Hand-over after the visit to a maker of small drill rigs and mobile crushers

They want a rubber-track crawler undercarriage to put under their machines: a travelling base with no deck, pump or controls. Their present wheeled base bogs down and cannot climb. We would build 120 a year, to order.

**Work.** It carries 8,000 kg. Loaded, it must climb 30 degrees at 1.2 km/h or more, and stay put there with the engine off. On the level they want at least 2 km/h. It must turn on the spot on dry concrete, fully loaded. It lives outdoors in mud, grit and rain. Stones get between track and wheels, and that must not break anything. Drivers must be able to take up track slack on site, without lifting the machine.

**Size.** It ships on a pallet space of 2,800 x 2,300 x 700 mm and may weigh 1,900 kg, the most their yard truck lifts. They need 250 mm clear under the middle 900 mm of its width.

**Their machine.** Its subframe stands on two level seats that run across the base, 1,000 mm apart between centres and no more than 500 mm above the ground. Its feet are 100 mm wide, lie within 1,000 mm across and get welded on, so no holes.

**Their hydraulics, for each side.** 40 L/min at 22 MPa, 25 MPa at peak, through two G1/2 lines. There is also a G1/4 drain, which must stay under 0.2 MPa, and a G1/4 pilot line at 3.5 MPa.

**Price.** Middle of the market. They will pay for long life, not for looks.

**Our side.** We are a plate-cutting and welding shop with lathes and mills. We cannot notch long tube, and large plates do not fit our tumbler, so their edges are ground by hand.

**Design reasoning**

## What the ground asks of each track

At the mass limit the loaded machine is 8,000 + 1,900 = 9,900 kg, or 97.1 kN.

- Slope: 97.1 x sin 30 / 2 = 24.3 kN a side, plus 3 kN allowed for rolling: 27.3 kN.
- Turning on the spot, friction 0.7, wheelbase 1,957 mm, gauge 1,540 mm: 0.7 x 97.1 x 1.957 / (4 x 1.54) = 21.6 kN, plus 4 kN for rolling under side load: 25.6 kN.
- One track pushed outward by half the weight: 48.6 kN at the floor.

## Layout, and what loses

| Choice | Taken | Alternative, and why it loses |
|---|---|---|
| Track loop, 72.5 mm pitch | 74 links, 2,497 mm long overall | 80 links also fit, at 2,714 mm, but turning then needs 28.0 kN of the 31.6 available. I want a fifth in hand, as friction varies. |
| Motor | two displacements | One displacement set for 2 km/h pulls 40 L/min x 22 MPa x 0.85 / 0.556 m/s = 22.4 kN, short of 27.3. |
| Gearbox | complete bought drive | 240 a year do not repay gear tooling and a test stand. |
| Beam height | half above the side frames | Wholly on top, the seat is at 522 mm and the beam hits the track's upper run. Wholly against the frame's flat wall, only 200 mm stays clear below. |
| Beam section | 150 square tube, 10 wall | 100 square with a 6 wall passes 500 MPa in the sum below; the steel yields at 355. |

## Beams that cannot be notched

Each beam carries 39.2 kN. Placed at mid-span, that gives 39.2 x 1.54 / 4 = 15.1 kN m. The outward push acts 370 mm below the beam's axis: 18.0 kN m if one beam takes it all. Together, 33.1 kN m / 232 cm³ = 143 MPa.

The tube is sawn square, and its 1,290 mm length sets the gauge. Two small cheeks at each end carry its side walls on over the frame's roof. They are bevelled and welded from both sides before a sloping cap closes the end. Diaphragms inside the frame stand in line with the rear beam's walls, and gussets brace the front corners.

## Side frames

Each is an inverted channel, 250 wide and 195 deep, bent from 10 mm plate. A closed box would leave no way to the nut behind the tensioner's bulkhead. Strips 25 thick along the open edges take the rollers' bolts. The roof is slotted at the nose for the idler.

## Drive: torque needed and given

| | Needed | Given |
|---|---|---|
| Slope | 27.3 kN x 0.231 m = 6.3 kN m | 53 mL x 22 MPa / 2π x 45.2 x 0.87 = 7.3 kN m |
| Peak, 25 MPa | the unit's limit is 9 kN m | 8.3 kN m |
| Grip of 12 M14 frame bolts | 8.3 kN m | 12 x 80 kN x 0.12 x 0.12 m = 13.8 kN m |

With 2.5% of the 40 L/min lost to leakage, the speeds are 16.3 and 25.4 rpm; at 1.45 m a turn that is 1.4 and 2.2 km/h. The pilot line switches between the two.

The track's middle lies 120 mm outboard of the bolting face, so 88 kN at full recoil puts 10.6 kN m on the bolted joint. It also shears the joint, whose whole grip is 12 x 80 x 0.12 = 115 kN; pull and torque together are still to be worked out. The unit's bearings must carry the same 88 kN. The 25 mm drive plate stands in line with the channel's inner wall. Two ribs join it to the end plate, and a bar between the strips backs the end plate's foot.

## Keeping the track tight when a stone goes in

In reverse, both runs pull on the idler: 2 x 31.6 = 63 kN. The recoil spring must hold that without moving. Hot-wound bar of 35 mm, 140 mean diameter and seven working coils give 78,500 x 35⁴ / (8 x 140³ x 7) = 767 N/mm. Drawn 466 mm long and shortened by 81 mm, it holds only 62.1 kN, so it must be wound 470 mm long. Shortened by 85 mm it holds 65.2 kN; after another 30 mm, 88 kN.

A grease cylinder inside the spring sets the tension. From a new track's setting it draws back 60 mm for fitting and goes 25 mm forward for wear. It sees 88 kN / 2,376 mm² = 37 MPa at full recoil. A screw would need room to swing a spanner inside the frame. The grease valve sits behind a round cover in the outer wall.

## Wheels in mud

Six double-flanged rollers a side run on the guide horns and carry at most 8.1 kN each on average at rest. They and the idler turn on bronze bushes in oil, behind floating metal seals.

One carrier roller holds up the upper run. Without it, a run with 3 kN in it sags 0.44 N/mm x 1,957² / (8 x 3,000) = 70 mm, and rubs on the rear beam, which lies 45 mm below a straight run.

## Pieces and processes

| Pieces | Material | Process, and what it asks |
|---|---|---|
| Channels | S355 | laser, two bends of 12 inside radius |
| Frame plates, covers | S355 | laser; bulkhead and carrier bracket by plasma. Most small ones tumbled, large edges ground |
| Beams, strips, rails, ties | S355 | sawn stock |
| Drive plate | S355 | laser, then milled while loose |
| Data plate; carrier spacers | aluminium; S355 | laser; turned |
| Housing band | S355 | laser-cut strip, rolled |
| Roller shells, 1,440 a year | C45 | drop forged, parted through the axis; turned, treads hardened |
| Roller collars, 2,880 a year | ductile iron | sand cast, parted through the axis; machined |
| Idlers, sprockets | 42CrMo4 | cast; working faces hardened |
| Roller and idler shafts, tie rods | 42CrMo4 | turned; the shafts hardened and ground |
| Bushes | phosphor bronze | turned from cast tube |
| Carrier shells and shafts, spring seats, cylinders, pistons | C45 | turned; pistons chromed |
| Slide blocks; yokes | C45; S355 | sawn; flame cut; both milled |
| Recoil springs | spring steel | hot wound, peened, preset |

Bought: tracks, drives, seals, carrier bearings, grease valves, hoses, fittings, pins and screws.

## Hoses

Each side has four bulkhead unions in the front wall of its motor housing. Inside, each hose loops round the valve block, which gives slack for fitting. Drain and pilot end in banjo fittings, because an elbow has no room to swing beside the motor.

## Assembly and service

1. Weld both side frames, join them with the beams, then add cheeks, caps and gussets.
2. Drill and tap the rollers' bolt holes through a jig that spans both strips, so welding cannot shift them. Paint.
3. Fit tensioners, rollers, then drives with their sprockets, and hoses.
4. Draw the idlers back, lever the tracks on, pump in grease and fit the covers.

Once the track is off, a roller comes off downward with four bolts, and a drive comes off outboard.

## Check against the brief

| Target | Verdict |
|---|---|
| 8,000 kg | Beam tubes met at mid-span, 143 of 355 MPa with the side push. The stress in their joints to the frame, where the front ones have no diaphragms, is still to be worked out; peaks at the welds to be tested |
| 30 degrees at 1.2 km/h | Met by sum, where the ground grips: 1.4 km/h, 31.6 kN against 27.3 |
| Hold on the slope | To be tested: the brake must hold 5.6 kN m |
| 2 km/h on the level | Met: 2.2 |
| Turn on concrete | Met by sum: 25.6 of 31.6 kN; to be tested |
| 2,800 x 2,300 x 700 | Met: 2,497 x 1,941 x 578 |
| 1,900 kg | Met: 1,700 |
| 250 clear over the middle 900 | Met: 295 over 1,014 |
| Seats | Met: 445 high, 1,000 apart, 118 flat, 1,140 between the tracks |
| Hydraulic lines | Met at the unions; drain pressure to be tested |
| Stones | 30 mm of recoil; a stone that needs more meets the stop, and that load must be worked out; to be tested |
| Long life in mud, grit and rain | To be tested |
| Slack taken up on site | Met: two cover screws and a grease gun |
| Middle price | Not costed |

Weak spots, still open:

- Ground pressure averages 95.2 kN / (2 x 0.4 x 1.957 m²) = 61 kPa loaded, and more toward the idlers, as the seats' middle lies 150 mm ahead of the tracks' middle.
- The motor housings hang to 100 mm above the floor, beside the tracks. We must ask the buyer whether their softest ground allows this and the pressure above.
- The spring has only 3% in hand over the rated reverse pull, gives way by 9 mm at peak pressure, and sees 735 MPa at full recoil before the curvature factor. That factor is 1.4, which makes 1,030 MPa. A bar 1% thin loses 4% of the load. So fatigue life must be worked out, and the load at 385 mm agreed with the spring maker, before release. Set and fatigue need testing.
- Full recoil is free only while the adjuster is drawn back less than about 32 mm, so nobody may drive it before the track is pumped tight.
- A kerb under one sprocket loads the frame's welds hard; that is untested, and the stress has yet to be calculated.
- The drive's mounting sizes, brake torque and bearing load must be confirmed with its supplier before steel is cut.

Still to go into the model that follows:

- The longer recoil spring. It holds up release, as the one drawn gives way at rated pull in reverse.

design.py (build123d, millimetres) builds the pieces and their assembly, and ends with product, the parts list, where each made piece names the folder of its shop programs. Its other words: bodies: what moves as one, the first standing still; joins: how the copies of a body hold; joints: a tree, each at 0 in the pose drawn; stops: copies that meet at the end of a range; couples: gears, screws, belts and cables; rolls: how it runs on the floor; springs: their two ends; cables: drawn only; order: each copy with the way it comes from, and how far; show: about six seconds of the product at work; along: threaded on before the wire is fixed; carries: the load of its use; yearly: how many are made in a year; spec: the ratings, loads, sizes and flows of such a product; drives: what moves each axis; tools: tool points with their payload. Part 1 of 2:

FILE: design.py
"""Rubber-track crawler undercarriage for 8,000 kg: a welded H frame on two hydraulically driven tracks.

x runs across, y along with the idlers at -y. Round pieces are built about z. Their outlines are lists of
(diameter, z) or (diameter, z, chamfer). In the drive, z points outboard from the sprocket's middle plane.
"""
import functools
from collections import namedtuple
from math import acos, asin, atan2, cos, degrees, hypot, pi, radians, sin, sqrt, tan

from build123d import *


# ---------------------------------------------------------------- Layout
GAUGE = 1540
AXLE_Z = 270
TRACK_W, PITCH, LINKS, SPROCKET_TEETH = 400, 72.5, 74, 20
HUMP = 38  # the carrier roller lifts the upper run by this much
PITCH_R = SPROCKET_TEETH * PITCH / (2 * pi)
RUNS = (LINKS - SPROCKET_TEETH) * PITCH
WHEEL_Y = (RUNS**2 - 4 * HUMP**2) / (4 * RUNS)  # sprocket at +y, idler at -y

# ---------------------------------------------------------------- Track: heights from the face of the lugs
CARCASS_OUT, CARCASS_IN, SKIN_IN = 26, 48, 30
HORN_TOP, HORN_GAP, HORN_SPAN, HORN_L, HORN_DRAFT, HORN_CORNER = 77, 46, 96, 58, 5, 6
CORE_R, CORE_Z, BAR_Z, BAR_W = 14, 48, 17, 32
WING_H, WING_FADE, WING_FOOT, WING_TOP, WING_R = 11, 172, 54, 34, 12  # the rib over a core's wing is highest at the horn, and runs out into the carcass
SHOULDER_H, SHOULDER_Y, SHOULDER_R, SHOULDER_X, SHOULDER_FADE = 7, -14, 80, 30, 186  # the soft swell behind a lug, which runs out toward the edge
LUG_FACE = [(44, -42), (84, -42), (94, -35), (180, -37), (180, 2), (82, 41), (44, 41)]
LUG_FOOT = [(29, -54), (88, -54), (98, -47), (197, -49), (197, 9), (85, 54), (29, 54)]
RIB_H, RIB_W, RIB_PITCH, RIBS, FIRST_RIB = 1.2, 2.4, 10, 13, 52
EDGE_RIBS, EDGE_RIB = (0.25, 0.5, 0.75), 1.5  # ribs down a lug's outer flank, as shares of its length
FLASH_Z, FLASH_W, FLASH_H = 36, 2, 0.6  # the mould's seam round both edges
FIRST_CORE = 67  # along the pitch line, back from the idler's lowest point
RAIL_R = AXLE_Z - HORN_TOP

# ---------------------------------------------------------------- Side frame
WALL, BEND_R = 10, 12
EDGE_BREAK = 0.5  # on open edges of pieces that are too large to tumble
FRAME_W, FRAME_TOP, FRAME_FOOT = 250, 372, 177
FRAME_IN = FRAME_W / 2 - WALL
NOSE_Y, TAIL_Y = -1080, 715
NOSE_CLIP, NOSE_BROW = 45, 12
SLOT_W, SLOT_END, SLOT_R = 116, -728, 20
STRIP_W, STRIP_T, STRIP_PROUD = 60, 25, 12
STRIP_Z = FRAME_FOOT - STRIP_T
STRIP_X = FRAME_W / 2 + STRIP_PROUD - STRIP_W / 2
STRIP_Y = NOSE_Y + NOSE_CLIP
PAD_W, PAD_T, PAD_Y, PAD_SLOT_END, PAD_END = 220, 20, -1055, -738, -725
END_T, END_OUT, END_R = 15, 145, 20
LID_Y, LID_D, LID_PCD, COVER_T = -277, 132, 112, 4
WINDOW_Y, WINDOW_D = LID_Y + 12, 90  # it lies toward the rear under its cover, so that a deep socket goes straight onto the grease valve
LABEL_Y, LABEL_Z, LABEL_L, LABEL_H, LABEL_T, LABEL_EDGE = 420, 280, 190, 120, 1.5, 7
BRACKET_T, BRACKET_FOOT, BRACKET_R, BRACKET_X = 30, 94, 34, 115
RAIL, RAIL_L, RAIL_CLIP = 40, 260, 9  # square bars that lie in the corners under the roof and on the strips
RAIL_ZS = (FRAME_TOP - WALL - RAIL / 2, FRAME_FOOT + RAIL / 2)
TIE_L, TIE_W = 2 * STRIP_X - STRIP_W, 50  # a bar between the strips' tails backs the foot of the end plate
WEB_FOOT, WEB_CLIP, BULKHEAD_T, BULKHEAD_HOLE, DIAPHRAGM_HOLE = 205, 15, 30, 25, 70
LID_SCREWS = [(0, LID_PCD / 2), (0, -LID_PCD / 2)]
LABEL_SCREWS = [(a * (LABEL_L / 2 - LABEL_EDGE), b * (LABEL_H / 2 - LABEL_EDGE)) for a in (-1, 1) for b in (-1, 1)]

# ---------------------------------------------------------------- Crossbeams: the host machine stands on their tops
BEAM, BEAM_WALL, BEAM_R, BEAM_Z = 150, 10, 16, 370
BEAM_YS = (-650, 350)
DIAPHRAGM_YS = (BEAM_YS[1] - BEAM / 2, BEAM_YS[1] + BEAM / 2 - WALL)  # behind the rear beam's walls
INNER_WALL = (GAUGE - FRAME_W) / 2
BEAM_TOE, BEAM_SLOPE = 728, 33  # the sloping end meets the frame's top at BEAM_TOE
ROOF_Z, CHEEK_R = FRAME_TOP - BEAM_Z, BEND_R + WALL
BEAM_BROW = ROOF_Z + (BEAM_TOE - INNER_WALL) * tan(radians(BEAM_SLOPE))  # the slope's height at the tube's end
CHEEK_HEEL, CHEEK_BEVEL = 5, 4  # cheeks carry the tube's side walls on over the channel's roof, bevelled and welded through from both sides before the cap goes on
CAP_T, CAP_L, CAP_W = 6, 124, 146
GUSSET_T, GUSSET_Z, GUSSET_W, GUSSET_TIP = 15, 335, 110, 15
LONG_GUSSET, GUSSET_KNEE, GUSSET_SWEEP, SHORT_GUSSET = 260, (42, 105), 150, 105

# ---------------------------------------------------------------- Motor housing, about the drive's axis; x points to the rear
BAND_R, BAND_T, BAND_MOUTH, HOUSING_Z = 170, 8, 120, -255
COVER_GAP, BAND_EDGE = 2, -76
PLATE_Z, PLATE_T, PLATE_SEAT_D, PLATE_SINK = -142, 25, 274, 3  # in line with the channel's inner wall; the welding jig holds it by its milled seat and pilot
TOOLING_PCD, TOOLING_HOLE = 300, 6.6  # holes that hold the plate on the mill
BAND_X = TAIL_Y + END_T - WHEEL_Y
BAND_LEAN = asin(BAND_R / hypot(BAND_X, BAND_MOUTH)) - atan2(BAND_MOUTH, -BAND_X)
BAND_LEG = sqrt(BAND_X**2 + BAND_MOUTH**2 - BAND_R**2)
BRACE_T, BRACE_REACH, BRACE_TOE, BRACE_KNEE, BRACE_R, BRACE_TIP = 20, 50, 7, (12, -24), 40, -80  # ribs inside the band's legs
LUG_T, LUG_W, LUG_REACH, LUG_R, LUG_ALONG = 12, 36, 22, 13, 105
LUG_SEATS = [Pos(sqrt((BAND_R - BAND_T) ** 2 - LUG_W**2 / 4) - LUG_REACH, 0),
             *[Rot(0, 0, k * (90 + degrees(BAND_LEAN))) * Pos(BAND_R - BAND_T - LUG_REACH, k * LUG_ALONG) for k in (1, -1)]]
COVER_SCREWS = [(seat.position.X, seat.position.Y) for seat in LUG_SEATS]
WORK_UNIONS, PILOT_UNIONS = [(72, -232), (-72, -211)], [(30, -190), (-30, -190)]  # y, z: each hose keeps to its own z
G_HALF, G_QUARTER = (21, 1.814), (13.2, 1.337)  # ISO 228 ports: diameter, pitch
UNION_HOLES = [(z, -y, d) for places, d in ((WORK_UNIONS, 22), (PILOT_UNIONS, 14)) for y, z in places]

# ---------------------------------------------------------------- Wheels on bushes: bottom rollers and idlers
Axle = namedtuple("Axle", "journal bore flange seal hub end length pin pin_z pin_floor oil_side")  # oil_side: where the oil hole comes out, on the neutral axis of the main load
ROLLER = Axle(journal=35, bore=42, flange=48, seal=68, hub=60, end=30, length=115, pin=8, pin_z=97, pin_floor=10, oil_side=(1, 0, 0))
IDLER = Axle(journal=50, bore=58, flange=66, seal=88, hub=62, end=45, length=110, pin=10, pin_z=92, pin_floor=15, oil_side=(0, 1, 0))
SEAL_DEPTH, SEAL_WALL, HUB_GAP, BUSH_L, END_FLOAT = 10, 9, 1, 30, 0.3
BUSH_FLANGE = 2 * SEAL_DEPTH + HUB_GAP - END_FLOAT  # it reaches through the seal and takes the side thrust on the collar or block
TORIC, TORIC_GAP, TORIC_Z = 5, 4, 5.5  # the rubber rings of the floating seals
SEAT_RAMP, RING_RAMP, LIP_H, LIP_L = 10, 15, 0.3, 2  # the cones between which a rubber ring is wedged, and the lip that keeps it in
SEAL_FLOAT, SEAL_LAND = 1.5, 2  # room behind each iron ring, and the width of its lapped face
RUNNING, SLIDING, PRESSED, TIGHT = 0.1, 0.06, 0.04, 0.06  # on diameter: off a journal, off a shaft's end, onto a ground or bought ring, onto a turned shaft
BUSH_PLAY = 0.2  # off a journal in bronze bushes, whose bores close as they are pressed in
O_GROOVE_W, O_GROOVE_DEPTH, O_GROOVE_IN = 2.65, 1.6, 2  # for cord of 2
OIL_WAY, OIL_CROSS, OIL_PLUG, PLUG_L, OIL_THREAD, FINE = 10.5, 5, 12, 12, 15, 1.5  # for a DIN 908 plug
ROLLERS, ROLLER_Y, ROLLER_PITCH = 6, -665, 252
TREAD_D, FLANGE_D, FLANGE_IN, FLANGE_LEAN, FLANGE_ROOT = 92, 124, 49, 3, 4
SHELL_FACE_D, SHELL_BEVEL = 110, 2
ROLLER_Z = HORN_TOP + TREAD_D / 2
ROLLER_YS = [ROLLER_Y + k * ROLLER_PITCH for k in range(ROLLERS)]
COLLAR_TOP, COLLAR_BOSS, COLLAR_STEP, COLLAR_END, COLLAR_R = STRIP_Z - ROLLER_Z, 82, 76, 117, 26
COLLAR_EAR, COLLAR_BOLT, COLLAR_SPOT, COLLAR_FILLET, SPOT_DEPTH = 57, 42, 25, 3, 2
STRIP_HOLES = [y + k * COLLAR_BOLT for y in ROLLER_YS for k in (-1, 1)]
IDLER_RIM, IDLER_RIM_IN, IDLER_WEB, IDLER_HUB, GUIDE_D, GUIDE_W, GUIDE_LEAN = 45, 340, 11, 116, 410, 19, 3


def ramp_d(d, depth):
    """The diameter of a floating seal's seat at a depth."""
    return d - 2 * (depth - LIP_L) * tan(radians(SEAT_RAMP))


def seal_seat(d, face, way):
    """The seat of a floating seal, from its mouth in a face along way to its floor: lip, then ramp."""
    lip = d - 2 * LIP_H
    return [(lip, face, 0.4), (lip, face + way * LIP_L / 2), (d, face + way * LIP_L), (ramp_d(d, SEAL_DEPTH), face + way * SEAL_DEPTH)]


def wheel_bore(axle):
    """From the hub's face inward: the seal's seat, then that of the bush."""
    return [*seal_seat(axle.seal, axle.hub, -1), (axle.bore, axle.hub - SEAL_DEPTH, 0.5)]


def shaft_seat(axle, end):
    """From the face of a collar or slide block outward: the seal's seat, then that of the shaft."""
    face = axle.hub + HUB_GAP
    return [(axle.seal + 2, face - 1), (axle.seal + 2, face), *seal_seat(axle.seal, face, 1), (axle.end, face + SEAL_DEPTH, 1), (axle.end, end + 1)]


def shaft_half(axle):
    shoulder = axle.hub + HUB_GAP + SEAL_DEPTH
    return [(axle.end - SLIDING, axle.length, 1), (axle.end - SLIDING, shoulder), (axle.journal - BUSH_PLAY, shoulder, 0.5)]


def shaft_grooves(axle):
    """For the O-rings that keep the oil from creeping out along the shaft's ends."""
    z = axle.hub + HUB_GAP + SEAL_DEPTH + 2 * O_GROOVE_IN
    return [(axle.end - 2 * O_GROOVE_DEPTH, start, O_GROOVE_W) for start in (z, -z - O_GROOVE_W)]


def bush_outside(axle):
    return [(axle.bore + TIGHT, -BUSH_L, 0.8), (axle.bore + TIGHT, 0), (axle.flange, 0, 0.3), (axle.flange, BUSH_FLANGE, 0.3)]


SHELL_HALF = [(SHELL_FACE_D, ROLLER.hub), (FLANGE_D, ROLLER.hub - SHELL_BEVEL, 1), (FLANGE_D, FLANGE_IN + FLANGE_LEAN), (TREAD_D, FLANGE_IN)]
IDLER_TREAD = [(2 * RAIL_R, IDLER_RIM, 2), (2 * RAIL_R, GUIDE_W), (GUIDE_D, GUIDE_W - GUIDE_LEAN, 1.5)]
IDLER_DISH = [(IDLER_HUB - 7, IDLER.hub), (IDLER_HUB, IDLER_WEB + 12), (IDLER_HUB + 24, IDLER_WEB), (IDLER_RIM_IN - 28, IDLER_WEB), (IDLER_RIM_IN - 4, IDLER_WEB + 12), (IDLER_RIM_IN, IDLER_RIM)]

# ---------------------------------------------------------------- Carrier roller; z points outboard from the track's middle
CARRIER_D, CARRIER_HALF, STUB_D, STUB_THREAD = 90, 62, 35, 20  # the stub ends flush with its bracket
CARRIER_Z = AXLE_Z + HUMP + RAIL_R - CARRIER_D / 2
CARRIER_BEARINGS, BALL_BORE, BALL_D, BALL_W = (-58, 25), 25, 52, 15  # 6205
BALL_SEAT, BALL_RACE, WASHER_T = BALL_D - 0.015, 33.6, 2.5
STUB_END, STUB_SEAT = CARRIER_BEARINGS[1] + BALL_W - 0.5, BALL_BORE - 0.015  # the inner rings slide on, and the bolt clamps them through the spacer
BALL_STOPS = (CARRIER_BEARINGS[0] + BALL_W, CARRIER_BEARINGS[1] - END_FLOAT)
SPACER, SPACER_BORE = [(31, BALL_STOPS[0], 0.3), (31, CARRIER_BEARINGS[1], 0.3)], BALL_BORE + 0.3
CARRIER_BORE = [(BALL_SEAT, -CARRIER_HALF, 1), (BALL_SEAT, BALL_STOPS[0]), (46, BALL_STOPS[0]), (46, BALL_STOPS[1]), (BALL_SEAT, BALL_STOPS[1]), (BALL_SEAT, CARRIER_HALF, 1)]
STUB = [(STUB_D + TIGHT, -BRACKET_X, 0.5), (STUB_D + TIGHT, BRACKET_T - BRACKET_X), (48, BRACKET_T - BRACKET_X, 1), (48, -CARRIER_HALF - 2, 1), (31, -CARRIER_HALF - 2), (31, CARRIER_BEARINGS[0]),
        (STUB_SEAT, CARRIER_BEARINGS[0]), (STUB_SEAT, STUB_END, 1)]

# ---------------------------------------------------------------- Tensioner; z runs back from the idler's axis
BLOCK_H, BLOCK_T, BLOCK_FRONT, BLOCK_REAR, BLOCK_THREAD = 103, 50, -60, 80, 25  # 2 of play between the rails
BLOCK_CLIP = 7  # it clears the fillet welds between rails and wall
BLOCK_X = IDLER.hub + HUB_GAP
YOKE_T, YOKE_FOOT, YOKE_IN, YOKE_OUT, YOKE_REACH, YOKE_R, YOKE_PILOT = 80, 25, 55, 75, 112, 8, 62
YOKE_BOLT_X, YOKE_BOLT_Y, YOKE_SPOT, BRIDGE_Z, YOKE_END, YOKE_HOLE = 95, 22, 20, 215, 235, 46
YOKE_SEAT_Z = BLOCK_REAR + YOKE_FOOT - SPOT_DEPTH
RECOIL, ADJUST = 30, 60
# The spring gives 64.5 kN as fitted, above the 63 kN of both runs at rated pull in reverse, and 88 kN at full recoil
SPRING_Z, SPRING_L, SPRING_FREE, SPRING_D, SPRING_WIRE, SPRING_COILS = 247, 385, 466, 175, 35, 7
SPRING_PILOT, PILOT_L = SPRING_D - 2 * SPRING_WIRE - 2, 15
WELL_D, WELL_Z, WELL_BOSS, WELL_END = 52, 268, 84, 286  # the tie rod's nut lies in a well of the front seat, inside the spring
SEAT_Z, SEAT_T, CYLINDER_D, CYLINDER_Z, CYLINDER_MOUTH, CYLINDER_FLOOR, PISTON_D = SPRING_Z + SPRING_L, 20, 78, 430, 660, 505, 55
ROD_D, ROD_TIP, ROD_THREAD, ROD_FLATS = 24, 240, 32, 41
CASTLE_H, CASTLE_BODY, CASTLE_SLOT, CROSS_PIN = 27, 19, 5.5, 5  # castle nut DIN 935 M24
CROSS_PIN_Z = WELL_Z - CASTLE_BODY - 3
HEAD_Z, BULKHEAD_Z, VALVE_Z, VALVE_FLAT, GREASE_WAY = CYLINDER_MOUTH + ADJUST, 770, 733, 32, 16  # the bulkhead and its weld lie behind the window
PISTON_TIP = CYLINDER_FLOOR + ADJUST
GLAND_D = PISTON_D + 0.2
GUIDE_GROOVES, CUP_GROOVE, WIPER_GROOVE = [(60, 596, 9.7), (60, 623, 9.7)], (65, 638, 9), (63, 652, 5)  # diameter, z, width: ISO 10766, ISO 5597 and ISO 6195 housings
FRONT_SEAT = [(YOKE_PILOT + TIGHT, YOKE_END - 9, 1), (YOKE_PILOT + TIGHT, YOKE_END), (SPRING_D, YOKE_END, 1), (SPRING_D, SPRING_Z, 1), (SPRING_PILOT, SPRING_Z), (SPRING_PILOT, SPRING_Z + PILOT_L, 2),
              (WELL_BOSS, SPRING_Z + PILOT_L), (WELL_BOSS, WELL_END, 2)]
REAR_SEAT = [(SPRING_PILOT, SEAT_Z - PILOT_L, 2), (SPRING_PILOT, SEAT_Z), (SPRING_D, SEAT_Z, 1), (SPRING_D, SEAT_Z + SEAT_T, 1)]
ROD_BORE, CYLINDER_TAP = ROD_D + 0.5, ROD_THREAD + 5
VALVE_D, VALVE_STUD, VALVE_TAP, VALVE_WASHER = 14, 16, 18, 1.5
STOP_Z = WELL_END + RECOIL
WELL = [(WELL_D, FRONT_SEAT[0][1], 0.5), (WELL_D, WELL_Z), (ROD_BORE, WELL_Z, 0.5), (ROD_BORE, WELL_END, 0.5)]
TIE_ROD = [(ROD_D, ROD_TIP, 2), (ROD_D, STOP_Z), (45, STOP_Z, 1), (45, CYLINDER_Z, 1), (20, CYLINDER_Z), (20, CYLINDER_Z + 6), (ROD_D, CYLINDER_Z + 6), (ROD_D, CYLINDER_Z + ROD_THREAD, 2)]
CYLINDER = [(CYLINDER_D - 1, CYLINDER_Z, 3), (CYLINDER_D - 1, SEAT_Z - PILOT_L - 3), (CYLINDER_D + 2 * PRESSED, SEAT_Z - PILOT_L), (CYLINDER_D + 2 * PRESSED, SEAT_Z + SEAT_T), (95, SEAT_Z + SEAT_T, 1), (95, CYLINDER_MOUTH, 1)]
CYLINDER_BORE = [(50, CYLINDER_FLOOR - 3), (50, CYLINDER_FLOOR), (GLAND_D, CYLINDER_FLOOR), (GLAND_D, CYLINDER_MOUTH - 1), (GLAND_D + 2, CYLINDER_MOUTH)]
PISTON = [(PISTON_D - 4, PISTON_TIP), (PISTON_D - RUNNING, PISTON_TIP + 5), (PISTON_D - RUNNING, HEAD_Z), (75, HEAD_Z, 1), (75, BULKHEAD_Z, 1), (ROD_D, BULKHEAD_Z), (ROD_D, BULKHEAD_Z + BULKHEAD_T + 26, 2)]

# ---------------------------------------------------------------- Travel drive, bought complete, and its sprocket
BOLTS, BOLT_THREAD, BOLT_HOLE = 12, (14, 2), 15.5  # M14 in both of the drive's flanges
FRAME_PILOT, FRAME_PCD, FRAME_FLANGE_D, FRAME_FLANGE_T, SPIGOT_L, SPIGOT_PLAY = 200, 240, 270, 22, 32, 0.15  # the drive's mounting to the frame
CASE_D, SPROCKET_PCD, CASE_FLANGE_D, CASE_FLANGE_T, WEB_HALF = 240, 276, 304, 20, 8  # the drive's mounting for the sprocket
FRAME_FACE = PLATE_Z + PLATE_T - PLATE_SINK
FACE_SEAL_Z = FRAME_FACE + FRAME_FLANGE_T  # where the fixed and the turning part meet
MOTOR_D, MAIN_D, MAIN_END = 196, 195, -30  # the motor's back, and the main bearings on which the case turns
BARREL_D, COVER_SEAM, COVER_OUT = CASE_D - 0.5, 128, 145  # the sprocket slips over the barrel onto its seat
RIM_SCREWS, RIM_PCD, COUNTERBORE_D, COUNTERBORE_DEPTH = 18, 222, 14, 8.5
PLUG_R, PLUG_SEAT, PLUG_SINK, BADGE_D, BADGE_DEPTH = 68, 24, 3, 44, 3
SPROCKET_R, SPROCKET_HALF, SPROCKET_WEB_D, SPROCKET_RIM_D, SEAT_R, FLANK = 237, 18, 330, 380, CORE_R + 0.2, 38

# ---------------------------------------------------------------- The drive's valve block and the hoses, in the drive's z
VALVE_BLOCK_ZS, BLOCK_HALF_X, BLOCK_HALF_Y = (-248, -174), 66, 62
WORK_PORT_X, PILOT_PORT_Y, SPOOL_X, RELIEF_Y = -46, 14, 5, 26
PORT_DEPTH, WORK_STUD, PILOT_STUD, UNION_L, HOSE_END_L = 17, 14, 12, 36, 50
WORK_ELBOW, PILOT_BANJO, ELBOW_L, WORK_BEND, PILOT_BEND = 30, 13, 55, 100, 50  # compact hoses EN 857 2SC bend to 90 in DN12, and to 45 in DN6
BANJO_D, BANJO_H, BANJO_HEAD = 20, 22, 5  # drain and pilot lie too near the motor's back for an elbow to swing


# ================================================================ Sketches
def polygon(points, plane=Plane.XY, radius=None):
    """A face through the points; radius rounds the corners given as {index: radius}."""
    with BuildSketch() as sketch:
        with BuildLine():
            Polyline(*points, close=True)
        make_face()
        for index, r in (radius or {}).items():
            fillet(sketch.vertices().sort_by_distance((*points[index], 0))[0], r)
    return plane * sketch.sketch


def broken(outline):
    """An outline with its chamfers drawn in, as (diameter, z)."""
    points = []
    for k, (d, z, *chamfer) in enumerate(outline):
        for other in (outline[k - 1], outline[(k + 1) % len(outline)]) if chamfer else ():
            share = chamfer[0] / hypot((other[0] - d) / 2, other[1] - z)
            points.append((d + (other[0] - d) * share, z + (other[1] - z) * share))
        points += [] if chamfer else [(d, z)]
    return points


def section(outside, inside=0):
    """Half the section of a round piece; inside is a second outline, or the diameter of a plain bore."""
    if not isinstance(inside, list):
        lead = (0.5,) if inside else ()
        inside = [(inside, outside[0][1], *lead), (inside, outside[-1][1], *lead)]
    return polygon([(d / 2, z) for d, z in broken(outside + inside[::-1])], Plane.XZ)


def groove(d, z, width):
    """The section of a groove down to diameter d."""
    return polygon([(d / 2, z), (d / 2 + 10, z), (d / 2 + 10, z + width), (d / 2, z + width)], Plane.XZ)


def both_ways(half):
    """A symmetric outline from its half on the +z side, which is given from the end toward the middle."""
    return [(d, -z, *c) for d, z, *c in half] + half[::-1]


def on_circle(d, count, start=0):
    return [(d / 2 * cos(a), d / 2 * sin(a)) for a in (radians(start + 360 * k / count) for k in range(count))]


def drilled(d, depth, tap=None, thread=0):
    """A blind hole down from z = 0 with the drill's point; its thread stands at the major diameter."""
    mouth = [(tap, 0), (tap, -thread), (d, -thread)] if tap else [(d, 0)]
    with BuildPart() as hole:
        revolve(polygon([(0, 0), *[(a / 2, z) for a, z in mouth], (d / 2, -depth), (0, -depth - d / 2 * tan(radians(20)))], Plane.XZ), Axis.Z)
    return hole.part


def sprocket_teeth(z, less=0):
    """The sprocket's outline with a seat for a core on +x; less takes metal off all round."""
    centre, r, tip, lean = AXLE_Z - CORE_Z, SEAT_R + less, SPROCKET_R - less, radians(FLANK)
    x, y = centre - r * sin(lean), r * cos(lean)
    along = -(x * cos(lean) + y * sin(lean)) + sqrt((x * cos(lean) + y * sin(lean)) ** 2 + tip**2 - x * x - y * y)
    top = (x + along * cos(lean), y + along * sin(lean))
    with BuildLine() as gap:
        Line((top[0], -top[1]), (x, -y))
        ThreePointArc((x, -y), (centre - r, 0), (x, y))
        Line((x, y), top)
        RadiusArc(top, Vector(top[0], -top[1]).rotate(Axis.Z, 360 / SPROCKET_TEETH), -tip)
    return Pos(0, 0, z) * Face(Wire([edge.rotate(Axis.Z, 360 * k / SPROCKET_TEETH) for k in range(SPROCKET_TEETH) for edge in gap.edges()]))


def loop(height):
    """The track's outline in the y-z plane, at a height above the face of its lugs."""
    r, lean = AXLE_Z - height, atan2(HUMP, WHEEL_Y)
    dy, dz = r * sin(lean), r * cos(lean)
    with BuildSketch(Plane.YZ) as sketch:
        with BuildLine():
            Line((-WHEEL_Y, height), (WHEEL_Y, height))
            ThreePointArc((WHEEL_Y, height), (WHEEL_Y + r, AXLE_Z), (WHEEL_Y + dy, AXLE_Z + dz))
            Line((WHEEL_Y + dy, AXLE_Z + dz), (dy, AXLE_Z + HUMP + dz))
            ThreePointArc((dy, AXLE_Z + HUMP + dz), (0, AXLE_Z + HUMP + r), (-dy, AXLE_Z + HUMP + dz))
            Line((-dy, AXLE_Z + HUMP + dz), (-WHEEL_Y - dy, AXLE_Z + dz))
            ThreePointArc((-WHEEL_Y - dy, AXLE_Z + dz), (-WHEEL_Y - r, AXLE_Z), (-WHEEL_Y, height))
        make_face()
    return sketch.sketch


def station(s):
    """Where the track lies after s along its pitch line, and whether it is wrapped round a wheel there."""
    lean, rise = atan2(HUMP, WHEEL_Y), hypot(WHEEL_Y, HUMP)
    s, y, z, turned = s % (LINKS * PITCH), -WHEEL_Y, AXLE_Z, 0
    for run, wrap in ((2 * WHEEL_Y, pi - lean), (rise, 2 * lean), (rise, pi - lean)):
        step = min(s, run)
        y, z, s = y + step * cos(turned), z + step * sin(turned), s - step
        bend = min(s / PITCH_R, wrap)
        turned, s = turned + bend, s - bend * PITCH_R
        if s < 1e-6:
            return Pos(0, y, z) * Rot(degrees(turned), 0, 0) * Pos(0, 0, -AXLE_Z), wrap > 1 and 0 < bend < wrap


def teardrop(inset):
    """The motor housing's outline about the drive's axis, set in from the outside of its band."""
    r, mouth = BAND_R - inset, BAND_MOUTH - inset / cos(BAND_LEAN)
    x, y = -r * sin(BAND_LEAN), r * cos(BAND_LEAN)
    with BuildSketch() as sketch:
        with BuildLine():
            Polyline((x, y), (BAND_X, mouth), (BAND_X, -mouth), (x, -y))
            ThreePointArc((x, -y), (r, 0), (x, y))
        make_face()
    return sketch.sketch


# ================================================================ Track
@functools.cache
def lug(hand, wrapped):
    """A tread lug with its fine ribs; on a wheel its face follows the wheel."""
    ribs = [(hand * (FIRST_RIB + k * RIB_PITCH + dx), z) for k in range(RIBS) for dx, z in ((-RIB_W / 2, RIB_H), (0, 0), (RIB_W / 2, RIB_H))]
    face = polygon([(0, RIB_H), *ribs, (hand * TRACK_W / 2, RIB_H), (hand * TRACK_W / 2, CARCASS_IN), (0, CARCASS_IN)], Plane.XZ)
    levels = [polygon([(hand * x, y) for x, y in outline], Plane.XY.offset(z)) for outline, z in ((LUG_FACE, -1), (LUG_FOOT, CARCASS_OUT + 1), (LUG_FOOT, CARCASS_IN - 8))]
    with BuildPart() as part:
        loft(levels, ruled=True)
        for share in EDGE_RIBS:
            ends = [(hand * outline[3][0], outline[3][1] + share * (outline[4][1] - outline[3][1]), z) for outline, z in ((LUG_FACE, -1), (LUG_FOOT, CARCASS_OUT + 1), (LUG_FOOT, CARCASS_IN - 9))]
            loft([polygon([(x + hand * EDGE_RIB, y), (x - hand, y + EDGE_RIB), (x - hand, y - EDGE_RIB)], Plane.XY.offset(z)) for x, y, z in ends], ruled=True)
        if wrapped:
            wheel = Axis((0, 0, AXLE_Z), (1, 0, 0))
            revolve(face.rotate(wheel, -20), wheel, 40, mode=Mode.INTERSECT)
        else:
            extrude(face, PITCH, both=True, mode=Mode.INTERSECT)
    return part.part


def fading(side, start, start_z, end, end_z):
    """The plane across a swell that runs outboard from one height to another; its x lies along the track and its y points into the loop."""
    return Plane((side * start, 0, start_z), x_dir=(0, side, 0), z_dir=(side * (end - start), 0, end_z - start_z))


@functools.cache
def core():
    """What one steel core raises from the carcass: drive bar, guide horns, and the ribs over its wings."""
    inner, outer, buried = HORN_GAP / 2 + 0.5, HORN_SPAN / 2, CARCASS_IN - 2
    middle, foot = (inner + outer) / 2, WING_H + 1
    rib = polygon([(-WING_FOOT / 2, -foot), (WING_FOOT / 2, -foot), (WING_TOP / 2, 0), (-WING_TOP / 2, 0)], radius={2: WING_R, 3: WING_R})
    with BuildPart() as part:
        with BuildSketch(Plane.XY.offset(buried)):
            with Locations((middle, 0), (-middle, 0)):
                RectangleRounded(outer - inner, HORN_L, HORN_CORNER)
        extrude(amount=HORN_TOP - buried, taper=HORN_DRAFT)
        for side in (-1, 1):
            extrude(fading(side, middle, CARCASS_IN + WING_H, WING_FADE, CARCASS_IN) * rib, WING_FADE - middle + 4)
        with BuildSketch(Plane.YZ):
            with BuildLine():
                Polyline((-CORE_R, CORE_Z), (-BAR_W / 2 - 3, CARCASS_OUT + 2), (-BAR_W / 2, BAR_Z), (BAR_W / 2, BAR_Z), (BAR_W / 2 + 3, CARCASS_OUT + 2), (CORE_R, CORE_Z))
                ThreePointArc((CORE_R, CORE_Z), (0, CORE_Z + CORE_R), (-CORE_R, CORE_Z))
            make_face()
        extrude(amount=middle - 1, both=True)
    return part.part


@functools.cache
def shoulder(hand):
    depth = 2 * SHOULDER_H
    half = sqrt(SHOULDER_R**2 - (SHOULDER_R - depth) ** 2)
    with BuildPart() as part:
        with BuildSketch(fading(hand, SHOULDER_X, CARCASS_OUT - SHOULDER_H, SHOULDER_FADE, CARCASS_OUT)):
            with BuildLine():
                ThreePointArc((-half, depth), (0, 0), (half, depth))
                Line((half, depth), (-half, depth))
            make_face()
        extrude(amount=SHOULDER_FADE - SHOULDER_X + 6)
    return part.part


def make_track():
    with BuildPart() as mark:  # the cross on the skin over each sprocket pocket
        with BuildSketch(Plane.XY.offset(CARCASS_OUT - 1)):
            Rectangle(38, 2, rotation=35)
            Rectangle(38, 2, rotation=-35)
        extrude(amount=3)
    raised = []
    for k in range(LINKS):
        hand, s = 1 if k % 2 else -1, FIRST_CORE + k * PITCH
        pocket, wrapped = station(s + PITCH / 2)
        raised += [station(s)[0] * core(), station(s + SHOULDER_Y)[0] * shoulder(hand), pocket * lug(hand, wrapped), pocket * mark.part]
    with BuildPart() as part:
        extrude(loop(CARCASS_OUT), TRACK_W / 2, both=True)
        extrude(loop(FLASH_Z) - loop(FLASH_Z + FLASH_W), TRACK_W / 2 + FLASH_H, both=True)
        extrude(loop(CARCASS_IN), TRACK_W / 2, both=True, mode=Mode.SUBTRACT)
        extrude(loop(SKIN_IN), HORN_GAP / 2, both=True, mode=Mode.SUBTRACT)  # the sprocket's pockets, open down to the skin between the drive bars
        add(raised, clean=False)
    return part.part


# ================================================================ Frame
def plate(face, thickness, holes=(), edge=0):
    """A flat piece on z = 0; holes are (x, y, diameter), and edge breaks its outline on both faces."""
    with BuildPart() as part:
        extrude(face, thickness, dir=(0, 0, 1))
        if edge:
            chamfer(part.edges().filter_by(Plane.XY), edge)
        for x, y, d in holes:
            with Locations((x, y, thickness)):
                Hole(d / 2)
    return part.part


def channel(side):
    """An inverted channel; side is the way its outer wall faces."""
    shoulder = FRAME_TOP - WALL - BEND_R
    outer_wall = Plane((side * FRAME_W / 2, 0, 0), x_dir=(0, side, 0), z_dir=(side, 0, 0))
    with BuildPart() as part:
        for half, top, r, mode in ((FRAME_W / 2, FRAME_TOP, BEND_R + WALL, Mode.ADD), (FRAME_IN, FRAME_TOP - WALL, BEND_R, Mode.SUBTRACT)):
            corners = [(-half, FRAME_FOOT), (half, FRAME_FOOT), (half, top), (-half, top)]
            extrude(polygon(corners, Plane.XZ.offset(-NOSE_Y), {2: r, 3: r}), TAIL_Y - NOSE_Y, dir=(0, 1, 0), mode=mode)
        clip = [(NOSE_Y, FRAME_FOOT), (NOSE_Y + NOSE_CLIP, FRAME_FOOT), (NOSE_Y, FRAME_FOOT + NOSE_CLIP)]
        brow = [(NOSE_Y, shoulder - NOSE_BROW), (NOSE_Y + NOSE_BROW, shoulder), (NOSE_Y + NOSE_BROW, FRAME_TOP), (NOSE_Y, FRAME_TOP)]
        for corner in (clip, brow):
            extrude(polygon(corner, Plane.YZ), FRAME_W, both=True, mode=Mode.SUBTRACT)
        nose = part.edges().filter_by(Axis.Z).group_by(Axis.Y)[0].sort_by(Axis.X)
        chamfer([nose[0], nose[-1]], EDGE_BREAK)
        slot = [(-SLOT_W / 2, NOSE_Y), (SLOT_W / 2, NOSE_Y), (SLOT_W / 2, SLOT_END), (-SLOT_W / 2, SLOT_END)]
        extrude(polygon(slot, Plane.XY.offset(FRAME_TOP), {2: SLOT_R, 3: SLOT_R}), 2 * WALL, both=True, mode=Mode.SUBTRACT)
        with BuildSketch(outer_wall):
            with Locations((side * WINDOW_Y, AXLE_Z)):
                Circle(WINDOW_D / 2)
            with Locations((side * LID_Y, AXLE_Z)), Locations(*LID_SCREWS):
                Circle(4)
            if side < 0:
                with Locations((side * LABEL_Y, LABEL_Z)), Locations(*LABEL_SCREWS):
                    Circle(2)
        extrude(amount=-WALL, mode=Mode.SUBTRACT)
    return part.part


def make_left_channel():
    return channel(-1)


def make_right_channel():
    return channel(1)


def make_edge_strip():
    """x points outboard; the rollers' bolts go up into it."""
    with BuildPart() as part:
        with Locations((STRIP_X, (STRIP_Y + TAIL_Y) / 2, 0)):
            Box(STRIP_W, TAIL_Y - STRIP_Y, STRIP_T)
        with Locations(*[(ROLLER.pin_z, y, STRIP_T / 2) for y in STRIP_HOLES]):
            Hole(6)
    return part.part


def make_guide_rail():
    """The clipped edge clears the channel's bend, or the weld of the strip."""
    with BuildPart() as part:
        Box(RAIL, RAIL_L, RAIL)
        chamfer(part.edges().filter_by(Axis.Y).group_by(Axis.Z)[-1].sort_by(Axis.X)[-1], RAIL_CLIP)
    return part.part


def make_tail_tie():
    with BuildPart() as part:
        Box(TIE_L, TIE_W, STRIP_T)
    return part.part


def make_nose_pad():
    w, s, c = PAD_W / 2, SLOT_W / 2, 10
    outline = [(-w, PAD_Y), (-s, PAD_Y), (-s, PAD_SLOT_END), (s, PAD_SLOT_END), (s, PAD_Y), (w, PAD_Y), (w, PAD_END), (-w, PAD_END)]
    return plate(polygon(outline, radius={2: SLOT_R, 3: SLOT_R, 1: c, 4: c}), PAD_T)


def web():
    """A plate across the channel, about the height of the idler's axis."""
    top, foot = FRAME_TOP - WALL - AXLE_Z, WEB_FOOT - AXLE_Z
    return polygon([(-FRAME_IN, foot), (FRAME_IN, foot), (FRAME_IN, top - WEB_CLIP), (FRAME_IN - WEB_CLIP, top), (WEB_CLIP - FRAME_IN, top), (-FRAME_IN, top - WEB_CLIP)])


def make_bulkhead():
    return plate(web(), BULKHEAD_T, [(0, 0, BULKHEAD_HOLE)])


def make_diaphragm():
    return plate(web(), WALL, [(0, (FRAME_TOP - WALL + WEB_FOOT) / 2 - AXLE_Z, DIAPHRAGM_HOLE)])


def make_end_plate(edge=EDGE_BREAK):
    """x points outboard, y = 0 is the height of the drive's axis."""
    outline = [(HOUSING_Z, -BAND_MOUTH), (END_OUT, -BAND_MOUTH), (END_OUT, BAND_MOUTH), (HOUSING_Z, BAND_MOUTH)]
    return plate(polygon(outline, radius={1: END_R, 2: END_R}), END_T, UNION_HOLES, edge)


def make_drive_plate():
    with BuildPart() as part:
        extrude(teardrop(BAND_T), PLATE_T)
        revolve(section([(FRAME_PILOT, 0), (FRAME_PILOT, PLATE_T - PLATE_SINK, 1), (PLATE_SEAT_D, PLATE_T - PLATE_SINK), (PLATE_SEAT_D, PLATE_T)]), Axis.Z, mode=Mode.SUBTRACT)
        with Locations(*on_circle(FRAME_PCD, BOLTS, 180 / BOLTS)):
            Hole(BOLT_HOLE / 2)
        with Locations(*on_circle(TOOLING_PCD, 4, 45)):
            Hole(TOOLING_HOLE / 2)
    return part.part


def make_housing_band():
    middle = BAND_R - BAND_T / 2
    with BuildPart() as part:
        with BuildSketch(Plane.XY.offset(HOUSING_Z)):
            Circle(BAND_R)
            Circle(BAND_R - BAND_T, mode=Mode.SUBTRACT)
            reach = (-2 * BAND_R * sin(BAND_LEAN), 2 * BAND_R * cos(BAND_LEAN))
            add(polygon([(0, 0), reach, (-2 * BAND_R, reach[1]), (-2 * BAND_R, -reach[1]), (reach[0], -reach[1])]), mode=Mode.SUBTRACT)
            for k in (1, -1):
                with Locations(Rot(0, 0, k * degrees(BAND_LEAN)) * Pos(-BAND_LEG / 2, k * middle)):
                    Rectangle(BAND_LEG, BAND_T)
        extrude(amount=BAND_EDGE - HOUSING_Z)
        chamfer(part.edges().group_by(Axis.Z)[0].filter_by(lambda edge: edge.length > 2 * BAND_T), EDGE_BREAK)
    return part.part


def make_housing_rib():
    """It leads the track's pull from the drive plate into the channel's roof or strips; x runs along the band's leg, y outboard."""
    root, foot = -BAND_LEG - BAND_T * tan(BAND_LEAN), PLATE_Z + PLATE_T
    outline = [(root, foot), (0, foot), (0, BRACE_TIP), (root + BRACE_KNEE[0], BRACE_KNEE[1]), (root + BRACE_TOE, BRACE_REACH), (root, BRACE_REACH)]
    return plate(polygon(outline, radius={3: BRACE_R}), BRACE_T)


def tab(foot, reach, r):
    """A lug about its hole: round at the tip, with a straight foot at x = reach."""
    touch = atan2(foot / 2, reach) + acos(r / hypot(reach, foot / 2))
    x, y = r * cos(touch), r * sin(touch)
    with BuildSketch() as sketch:
        with BuildLine():
            Polyline((x, -y), (reach, -foot / 2), (reach, foot / 2), (x, y))
            ThreePointArc((x, y), (-r, 0), (x, -y))
        make_face()
    return sketch.sketch


def make_cover_lug():
    return plate(tab(LUG_W, LUG_REACH, LUG_R), LUG_T, [(0, 0, 8)])


def make_carrier_bracket():
    return plate(tab(BRACKET_FOOT, CARRIER_Z - FRAME_TOP, BRACKET_R), BRACKET_T, [(0, 0, STUB_D)])


def make_crossbeam():
    """One tube from channel to channel; its square ends set the gauge."""
    crest = BEAM_TOE - (BEAM - ROOF_Z) / tan(radians(BEAM_SLOPE))
    with BuildPart() as part:
        with BuildSketch(Plane.YZ):
            RectangleRounded(BEAM, BEAM, BEAM_R)
            RectangleRounded(BEAM - 2 * BEAM_WALL, BEAM - 2 * BEAM_WALL, BEAM_R - BEAM_WALL, mode=Mode.SUBTRACT)
        extrude(amount=INNER_WALL, both=True)
        for side in (-1, 1):
            extrude(polygon([(side * crest, BEAM), (side * BEAM_TOE, ROOF_Z), (side * BEAM_TOE, BEAM)], Plane.XZ), BEAM, both=True, mode=Mode.SUBTRACT)
    return part.part


def cheek_outline():
    """From the tube's end at x = 0, round the channel's corner and along its roof at y = 0."""
    heel = sqrt(CHEEK_R**2 - (CHEEK_R - CHEEK_HEEL) ** 2) - CHEEK_R
    with BuildSketch() as sketch:
        with BuildLine():
            Polyline((CHEEK_R, 0), (BEAM_TOE - INNER_WALL, 0), (0, BEAM_BROW - ROOF_Z), (0, heel), (CHEEK_HEEL, heel))
            RadiusArc((CHEEK_HEEL, heel), (CHEEK_R, 0), CHEEK_R)
        make_face()
    return sketch.sketch


def make_beam_cheek():
    with BuildPart() as part:
        extrude(cheek_outline(), BEAM_WALL, dir=(0, 0, 1))
        for face, way in ((0, 1), (BEAM_WALL, -1)):
            extrude(polygon([(0, face), (CHEEK_BEVEL, face), (0, face + way * CHEEK_BEVEL)], Plane.XZ), BEAM, both=True, mode=Mode.SUBTRACT)
    return part.part


def make_beam_cap():
    return plate(polygon([(0, -CAP_W / 2), (0, CAP_W / 2), (-CAP_L, CAP_W / 2), (-CAP_L, -CAP_W / 2)], radius={2: BEAM_WALL, 3: BEAM_WALL}), CAP_T)


def make_long_gusset():
    outline = [(0, 0), (GUSSET_W, 0), (GUSSET_W, GUSSET_TIP), GUSSET_KNEE, (GUSSET_TIP, LONG_GUSSET), (0, LONG_GUSSET)]
    return plate(polygon(outline, radius={3: GUSSET_SWEEP}), GUSSET_T)


def make_short_gusset():
    return plate(polygon([(0, 0), (GUSSET_W, 0), (GUSSET_W, GUSSET_TIP), (GUSSET_TIP, SHORT_GUSSET), (0, SHORT_GUSSET)]), GUSSET_T)


def make_motor_cover(edge=EDGE_BREAK):
    with BuildSketch() as outline:
        add(teardrop(BAND_T + COVER_GAP))
        with Locations((BAND_X, 0)):
            Rectangle(2 * COVER_GAP, 2 * BAND_R, mode=Mode.SUBTRACT)
        fillet(outline.vertices().group_by(Axis.X)[0], END_R)
    return plate(outline.sketch, COVER_T, [(x, y, 9) for x, y in COVER_SCREWS], edge)


def make_tensioner_cover():
    with BuildSketch() as outline:
        Circle(LID_D / 2)
    return plate(outline.sketch, COVER_T, [(x, y, 9) for x, y in LID_SCREWS])


def make_data_plate():
    with BuildSketch() as outline:
        RectangleRounded(LABEL_L, LABEL_H, 4)
    return plate(outline.sketch, LABEL_T, [(x, y, 4.5) for x, y in LABEL_SCREWS])


# ================================================================ Rollers and idler
def round_piece(outside, inside=0, grooves=()):
    with BuildPart() as part:
        revolve(section(outside, inside), Axis.Z)
        for cut in grooves:
            revolve(groove(*cut), Axis.Z, mode=Mode.SUBTRACT)
    return part.part

def shaft(axle):
    """A fixed shaft that holds oil: a plugged way from +z to a cross hole, and a seat for a pin at each end."""
    with BuildPart() as part:
        revolve(section(both_ways(shaft_half(axle))), Axis.Z)
        for cut in shaft_grooves(axle):
            revolve(groove(*cut), Axis.Z, mode=Mode.SUBTRACT)
        add(Pos(0, 0, axle.length) * drilled(OIL_WAY, axle.length + 3, OIL_PLUG, OIL_THREAD), mode=Mode.SUBTRACT)
        with BuildSketch(Plane((0, 0, 0), z_dir=axle.oil_side)):
            Circle(OIL_CROSS / 2)
        extrude(amount=axle.bore, mode=Mode.SUBTRACT)
        with BuildSketch(Plane.XZ.offset(-axle.pin_floor)):
            with Locations((0, axle.pin_z), (0, -axle.pin_z)):
                Circle(axle.pin / 2 + 0.1)
        extrude(amount=-axle.end, mode=Mode.SUBTRACT)
    return part.part


def make_roller_shell():
    with BuildPart() as part:
        revolve(section(both_ways(SHELL_HALF), both_ways(wheel_bore(ROLLER))), Axis.Z)
        fillet(part.edges().filter_by(GeomType.CIRCLE).filter_by(lambda edge: abs(edge.radius - TREAD_D / 2) < 0.01), FLANGE_ROOT)
    return part.part


def make_roller_shaft():
    return shaft(ROLLER)


def make_roller_bush():
    return round_piece(bush_outside(ROLLER), ROLLER.journal)


def make_roller_collar():
    """About the roller's axis; y is up, and the face at COLLAR_TOP lies under the edge strip."""
    face = ROLLER.hub + HUB_GAP
    with BuildPart() as part:
        body = [(0, face), (COLLAR_BOSS / 2, face), (COLLAR_BOSS / 2, COLLAR_STEP), (COLLAR_R, COLLAR_STEP), (COLLAR_R, COLLAR_END), (0, COLLAR_END)]
        revolve(polygon(body, Plane.XZ, {3: COLLAR_FILLET}), Axis.Z)
        with Locations((0, COLLAR_TOP, COLLAR_STEP)):
            Box(COLLAR_BOSS, COLLAR_R, COLLAR_END, align=(Align.CENTER, Align.MIN, Align.MIN), mode=Mode.SUBTRACT)
        ears = [(-COLLAR_EAR, COLLAR_STEP), (COLLAR_EAR, COLLAR_STEP), (COLLAR_EAR, COLLAR_END), (-COLLAR_EAR, COLLAR_END)]
        extrude(polygon(ears, Plane.XZ, dict.fromkeys(range(4), 10)), COLLAR_TOP, dir=(0, 1, 0))
        revolve(section(shaft_seat(ROLLER, COLLAR_END)), Axis.Z, mode=Mode.SUBTRACT)
        with BuildSketch(Plane.XZ):
            with Locations((-COLLAR_BOLT, ROLLER.pin_z), (COLLAR_BOLT, ROLLER.pin_z)):
                Circle(13.5 / 2)
            with Locations((0, ROLLER.pin_z)):
                Circle(ROLLER.pin / 2)
        extrude(amount=-COLLAR_TOP, mode=Mode.SUBTRACT)
        with Locations(*[Pos(k * COLLAR_BOLT, SPOT_DEPTH, ROLLER.pin_z) * Rot(90, 0, 0) for k in (-1, 1)]):
            Cylinder(COLLAR_SPOT / 2, SPOT_DEPTH, align=(Align.CENTER, Align.CENTER, Align.MIN), mode=Mode.SUBTRACT)
    return part.part


def make_carrier_shell():
    return round_piece([(CARRIER_D, -CARRIER_HALF, 3), (CARRIER_D, CARRIER_HALF, 3)], CARRIER_BORE)


def make_carrier_shaft():
    with BuildPart() as part:
        revolve(section(STUB), Axis.Z)
        add(Pos(0, 0, STUB_END) * drilled(8.5, STUB_THREAD + 6, 10, STUB_THREAD), mode=Mode.SUBTRACT)
    return part.part


def make_carrier_spacer():
    return round_piece(SPACER, SPACER_BORE)


def make_idler_wheel():
    return round_piece(both_ways(IDLER_DISH + IDLER_TREAD), both_ways(wheel_bore(IDLER)))


def make_idler_shaft():
    return shaft(IDLER)


def make_idler_bush():
    return round_piece(bush_outside(IDLER), IDLER.journal)


def make_slide_block():
    """About the idler's axis; x points to the rear. The pin's hole goes right through, so one block serves both sides."""
    with BuildPart() as part:
        with Locations(((BLOCK_FRONT + BLOCK_REAR) / 2, 0, BLOCK_X + BLOCK_T / 2)):
            Box(BLOCK_REAR - BLOCK_FRONT, BLOCK_H, BLOCK_T)
        chamfer(part.edges().filter_by(Axis.X).group_by(Axis.Z)[-1], BLOCK_CLIP)
        revolve(section(shaft_seat(IDLER, BLOCK_X + BLOCK_T)), Axis.Z, mode=Mode.SUBTRACT)
        with BuildSketch(Plane.XZ):
            with Locations((0, IDLER.pin_z)):
                Circle(IDLER.pin / 2)
        extrude(amount=BLOCK_H, both=True, mode=Mode.SUBTRACT)
        with Locations(*[Pos(BLOCK_REAR, k * YOKE_BOLT_Y, YOKE_BOLT_X) * Rot(0, 90, 0) for k in (-1, 1)]):
            add(drilled(10.2, BLOCK_THREAD + 6, 12, BLOCK_THREAD), mode=Mode.SUBTRACT)
    return part.part


# ================================================================ Tensioner
def yoke_outline(stock=0):
    """The yoke in plan, across and along; stock stands on its feet and on the seat of the spring."""
    half = [(YOKE_IN, BRIDGE_Z), (YOKE_IN, BLOCK_REAR - stock), (YOKE_REACH, BLOCK_REAR - stock), (YOKE_REACH, BLOCK_REAR + YOKE_FOOT), (YOKE_OUT, BLOCK_REAR + YOKE_FOOT), (YOKE_OUT, YOKE_END + stock)]
    return polygon(half + [(-x, z) for x, z in half[::-1]], radius=dict.fromkeys((0, 4, 7, 11), YOKE_R))


def make_yoke():
    with BuildPart() as part:
        extrude(Plane.XZ * yoke_outline(), YOKE_T / 2, both=True)
        with BuildSketch(Plane.XY.offset(BLOCK_REAR)):
            with GridLocations(2 * YOKE_BOLT_X, 2 * YOKE_BOLT_Y, 2, 2):
                Circle(13.5 / 2)
        extrude(amount=YOKE_FOOT, mode=Mode.SUBTRACT)
        with BuildSketch(Plane.XY.offset(YOKE_SEAT_Z)):
            with GridLocations(2 * YOKE_BOLT_X, 2 * YOKE_BOLT_Y, 2, 2):
                Circle(YOKE_SPOT / 2)
        extrude(amount=SPOT_DEPTH, mode=Mode.SUBTRACT)
        revolve(section([(YOKE_HOLE, BRIDGE_Z), (YOKE_HOLE, FRONT_SEAT[0][1] - 1), (YOKE_PILOT, FRONT_SEAT[0][1] - 1), (YOKE_PILOT, YOKE_END)]), Axis.Z, mode=Mode.SUBTRACT)
    return part.part


def make_front_spring_seat():
    return round_piece(FRONT_SEAT, WELL)


def make_rear_spring_seat():
    return round_piece(REAR_SEAT, CYLINDER_D)


def make_recoil_spring():
    with BuildPart() as part:
        with BuildSketch():
            Circle(SPRING_D / 2)
            Circle(SPRING_D / 2 - SPRING_WIRE, mode=Mode.SUBTRACT)
        extrude(amount=SPRING_L)
    return part.part


def make_tie_rod():
    """With flats for the spanner that tightens it in the cylinder, and a hole for the pin that locks its nut."""
    with BuildPart() as part:
        revolve(section(TIE_ROD), Axis.Z)
        with BuildSketch(Plane.XY.offset(ROD_TIP)):
            Rectangle(CYLINDER_D, ROD_FLATS)
        extrude(amount=CYLINDER_MOUTH - ROD_TIP, mode=Mode.INTERSECT)
        with BuildSketch(Plane.XZ):
            with Locations((0, CROSS_PIN_Z)):
                Circle(CROSS_PIN / 2)
        extrude(amount=ROD_D, both=True, mode=Mode.SUBTRACT)
    return part.part


def make_grease_cylinder():
    """Two guide rings, the seal and a wiper lie in its mouth, and run on the chromed piston."""
    with BuildPart() as part:
        revolve(section(CYLINDER), Axis.Z)
        revolve(section(CYLINDER_BORE), Axis.Z, mode=Mode.SUBTRACT)
        for d, z, width in (*GUIDE_GROOVES, CUP_GROOVE, WIPER_GROOVE):
            revolve(section([(d, z), (d, z + width)]), Axis.Z, mode=Mode.SUBTRACT)
        add(Pos(0, 0, CYLINDER_Z) * Rot(180, 0, 0) * drilled(ROD_D - 3, CYLINDER_TAP + 9, ROD_D, CYLINDER_TAP), mode=Mode.SUBTRACT)
    return part.part


def make_grease_piston():
    """Grease goes in by the valve on the flat at +x, and down the middle into the cylinder."""
    with BuildPart() as part:
        revolve(section(PISTON), Axis.Z)
        add(Pos(0, 0, PISTON_TIP) * Rot(180, 0, 0) * drilled(GREASE_WAY, VALVE_Z - PISTON_TIP + 8), mode=Mode.SUBTRACT)
        with BuildSketch(Plane.YZ.offset(VALVE_FLAT)):
            with Locations((0, VALVE_Z)):
                Rectangle(100, 100)
        extrude(amount=10, mode=Mode.SUBTRACT)
        add(Pos(VALVE_FLAT, 0, VALVE_Z) * Rot(0, 90, 0) * drilled(VALVE_D - FINE, VALVE_FLAT, VALVE_D, VALVE_TAP), mode=Mode.SUBTRACT)
    return part.part


# ================================================================ Sprocket
def make_sprocket():
    dish = [(SPROCKET_WEB_D, WEB_HALF), (SPROCKET_RIM_D, SPROCKET_HALF), (2 * SPROCKET_R + 2, SPROCKET_HALF)]
    with BuildPart() as part:
        revolve(section(both_ways(dish), [(CASE_D, -WEB_HALF, 1), (CASE_D, WEB_HALF, 1)]), Axis.Z)
        extrude(sprocket_teeth(0), SPROCKET_HALF, both=True, mode=Mode.INTERSECT)
        with Locations(*on_circle(SPROCKET_PCD, BOLTS, 180 / BOLTS)):
            Hole(BOLT_HOLE / 2)
    return part.part


# ================================================================ Bought parts
def sleeve(bore, d, z0, z1):
    return round_piece([(d, z0), (d, z1)], [(bore, z0), (bore, z1)])


def hexagon(across, z0, z1):
    """A hexagon with its corners turned off."""
    corners, edge = across / cos(pi / 6), across * 0.045
    with BuildPart() as part:
        revolve(section([(across - 0.2, z0), (corners + 0.1, z0 + edge), (corners + 0.1, z1 - edge), (across - 0.2, z1)]), Axis.Z)
        with BuildSketch(Plane.XY.offset(z0)):
            RegularPolygon(corners / 2, 6)
        extrude(amount=z1 - z0, mode=Mode.INTERSECT)
    return part.part


def hex_bolt(d, length, across, head):
    with BuildPart() as part:
        revolve(section([(d, -length, 0.6), (d, 0.5)]), Axis.Z)
        add(hexagon(across, 0, head))
    return part.part


def socket_screw(outline, key, depth):
    with BuildPart() as part:
        revolve(section(outline), Axis.Z)
        with BuildSketch(Plane.XY.offset(outline[-1][1])):
            RegularPolygon(key / 2, 6, major_radius=False)
        extrude(amount=-depth, mode=Mode.SUBTRACT)
    return part.part


def cap_screw(d, length, head, key):
    return socket_screw([(d, -length, 0.6), (d, 0), (head, 0), (head, d, 0.1 * d)], key, 0.55 * d)


def screw_plug(d, length, collar, height, key):
    return socket_screw([(d, -length, 0.6), (d, 0), (collar, 0), (collar, height, 0.5)], key, key - 0.5)


def make_data_plate_screw():
    return socket_screw([(4, -8, 0.4), (4, 0), (7.6, 0), (7.6, 0.4), (6, 1.5), (3.4, 2.2)], 2.5, 1.4)


def make_piston_nut():
    with BuildPart() as part:
        add(hexagon(36, 0, 21.5))
        Hole(ROD_D / 2)
    return part.part


def make_tie_rod_nut():
    with BuildPart() as part:
        add(hexagon(36, 0, CASTLE_BODY))
        Cylinder(17, CASTLE_H, align=(Align.CENTER, Align.CENTER, Align.MIN))
        Hole(ROD_D / 2)
        with BuildSketch(Plane.XY.offset(CASTLE_BODY)):
            for angle in (30, 90, 150):
                Rectangle(2 * ROD_D, CASTLE_SLOT, rotation=angle)
        extrude(amount=CASTLE_H, mode=Mode.SUBTRACT)
    return part.part


def make_tie_rod_pin():
    with BuildPart() as part:
        revolve(section([(CROSS_PIN + PRESSED, -18, 0.5), (CROSS_PIN + PRESSED, 18, 0.5)], [(3, -18), (3, 18)]), Axis.Z)
        Box(CROSS_PIN, 0.6, 36, align=(Align.MIN, Align.CENTER, Align.CENTER), mode=Mode.SUBTRACT)
    return part.part


def dowel(d, length):
    return round_piece([(d, 0, d / 10), (d, length, d / 10)])


def o_ring(bore, cord=2):
    with BuildPart() as part:
        Torus((bore + cord) / 2, cord / 2)
    return part.part


def toric_d(d):
    """The mean diameter of the rubber ring in a seat of diameter d."""
    return ramp_d(d, TORIC_Z - HUB_GAP / 2) - TORIC_GAP


def seal_half(d):
    """One iron ring of the floating seal for a seat of diameter d; its lapped land lies on z = 0."""
    back, rim, bore = SEAL_DEPTH + HUB_GAP / 2 - SEAL_FLOAT, d - 3, d - 2 * SEAL_WALL
    ramp = [(toric_d(d) - TORIC_GAP + 2 * (TORIC_Z - z) * tan(radians(RING_RAMP)), z) for z in (2.5, back)]
    return round_piece([(rim, 0.01), (rim, 2), *ramp], [(rim - 2 * SEAL_LAND, 0.01), (bore, 0.4), (bore, back)])


def toric(d):
    """The rubber ring, drawn free: wedged between the two ramps, it carries the iron ring and presses it on its mate."""
    return o_ring(toric_d(d) - TORIC, TORIC)


def make_carrier_bearing_inner_ring():
    return sleeve(BALL_BORE, BALL_RACE, 0, BALL_W)


def make_carrier_bearing_outer_ring():
    return round_piece([(BALL_D, 0, 0.3), (BALL_D, BALL_W, 0.3)], [(BALL_RACE + 0.1, 0), (BALL_RACE + 0.1, BALL_W)])


def make_carrier_cap():
    """Its rubber rim is drawn free, and is squeezed in the shell."""
    return round_piece([(BALL_D + 1, 0, 0.5), (BALL_D + 1, 7, 1)], [(46, 0), (46, 5), (0, 5), (0, 7)])


def make_carrier_washer():
    return sleeve(10.5, 30, 0, WASHER_T)


def gland_ring(housing, bore):
    """A ring that lies in a groove of the grease cylinder; lips are drawn free, inside the piston's diameter."""
    d, z, width = housing
    return sleeve(bore, d, z + 0.1, z + width - 0.1)


# The ports: z points out of the block, and x the way that the hose leaves its elbow
WORK_PORTS = [Location(Plane((WORK_PORT_X, -k * BLOCK_HALF_Y, z), x_dir=(1, 0, 0), z_dir=(0, -k, 0))) for k, (_, z) in zip((1, -1), WORK_UNIONS)]
PILOT_PORTS = [Location(Plane((BLOCK_HALF_X, k * PILOT_PORT_Y, z), x_dir=(0, k, 0), z_dir=(1, 0, 0))) for k, (_, z) in zip((1, -1), PILOT_UNIONS)]
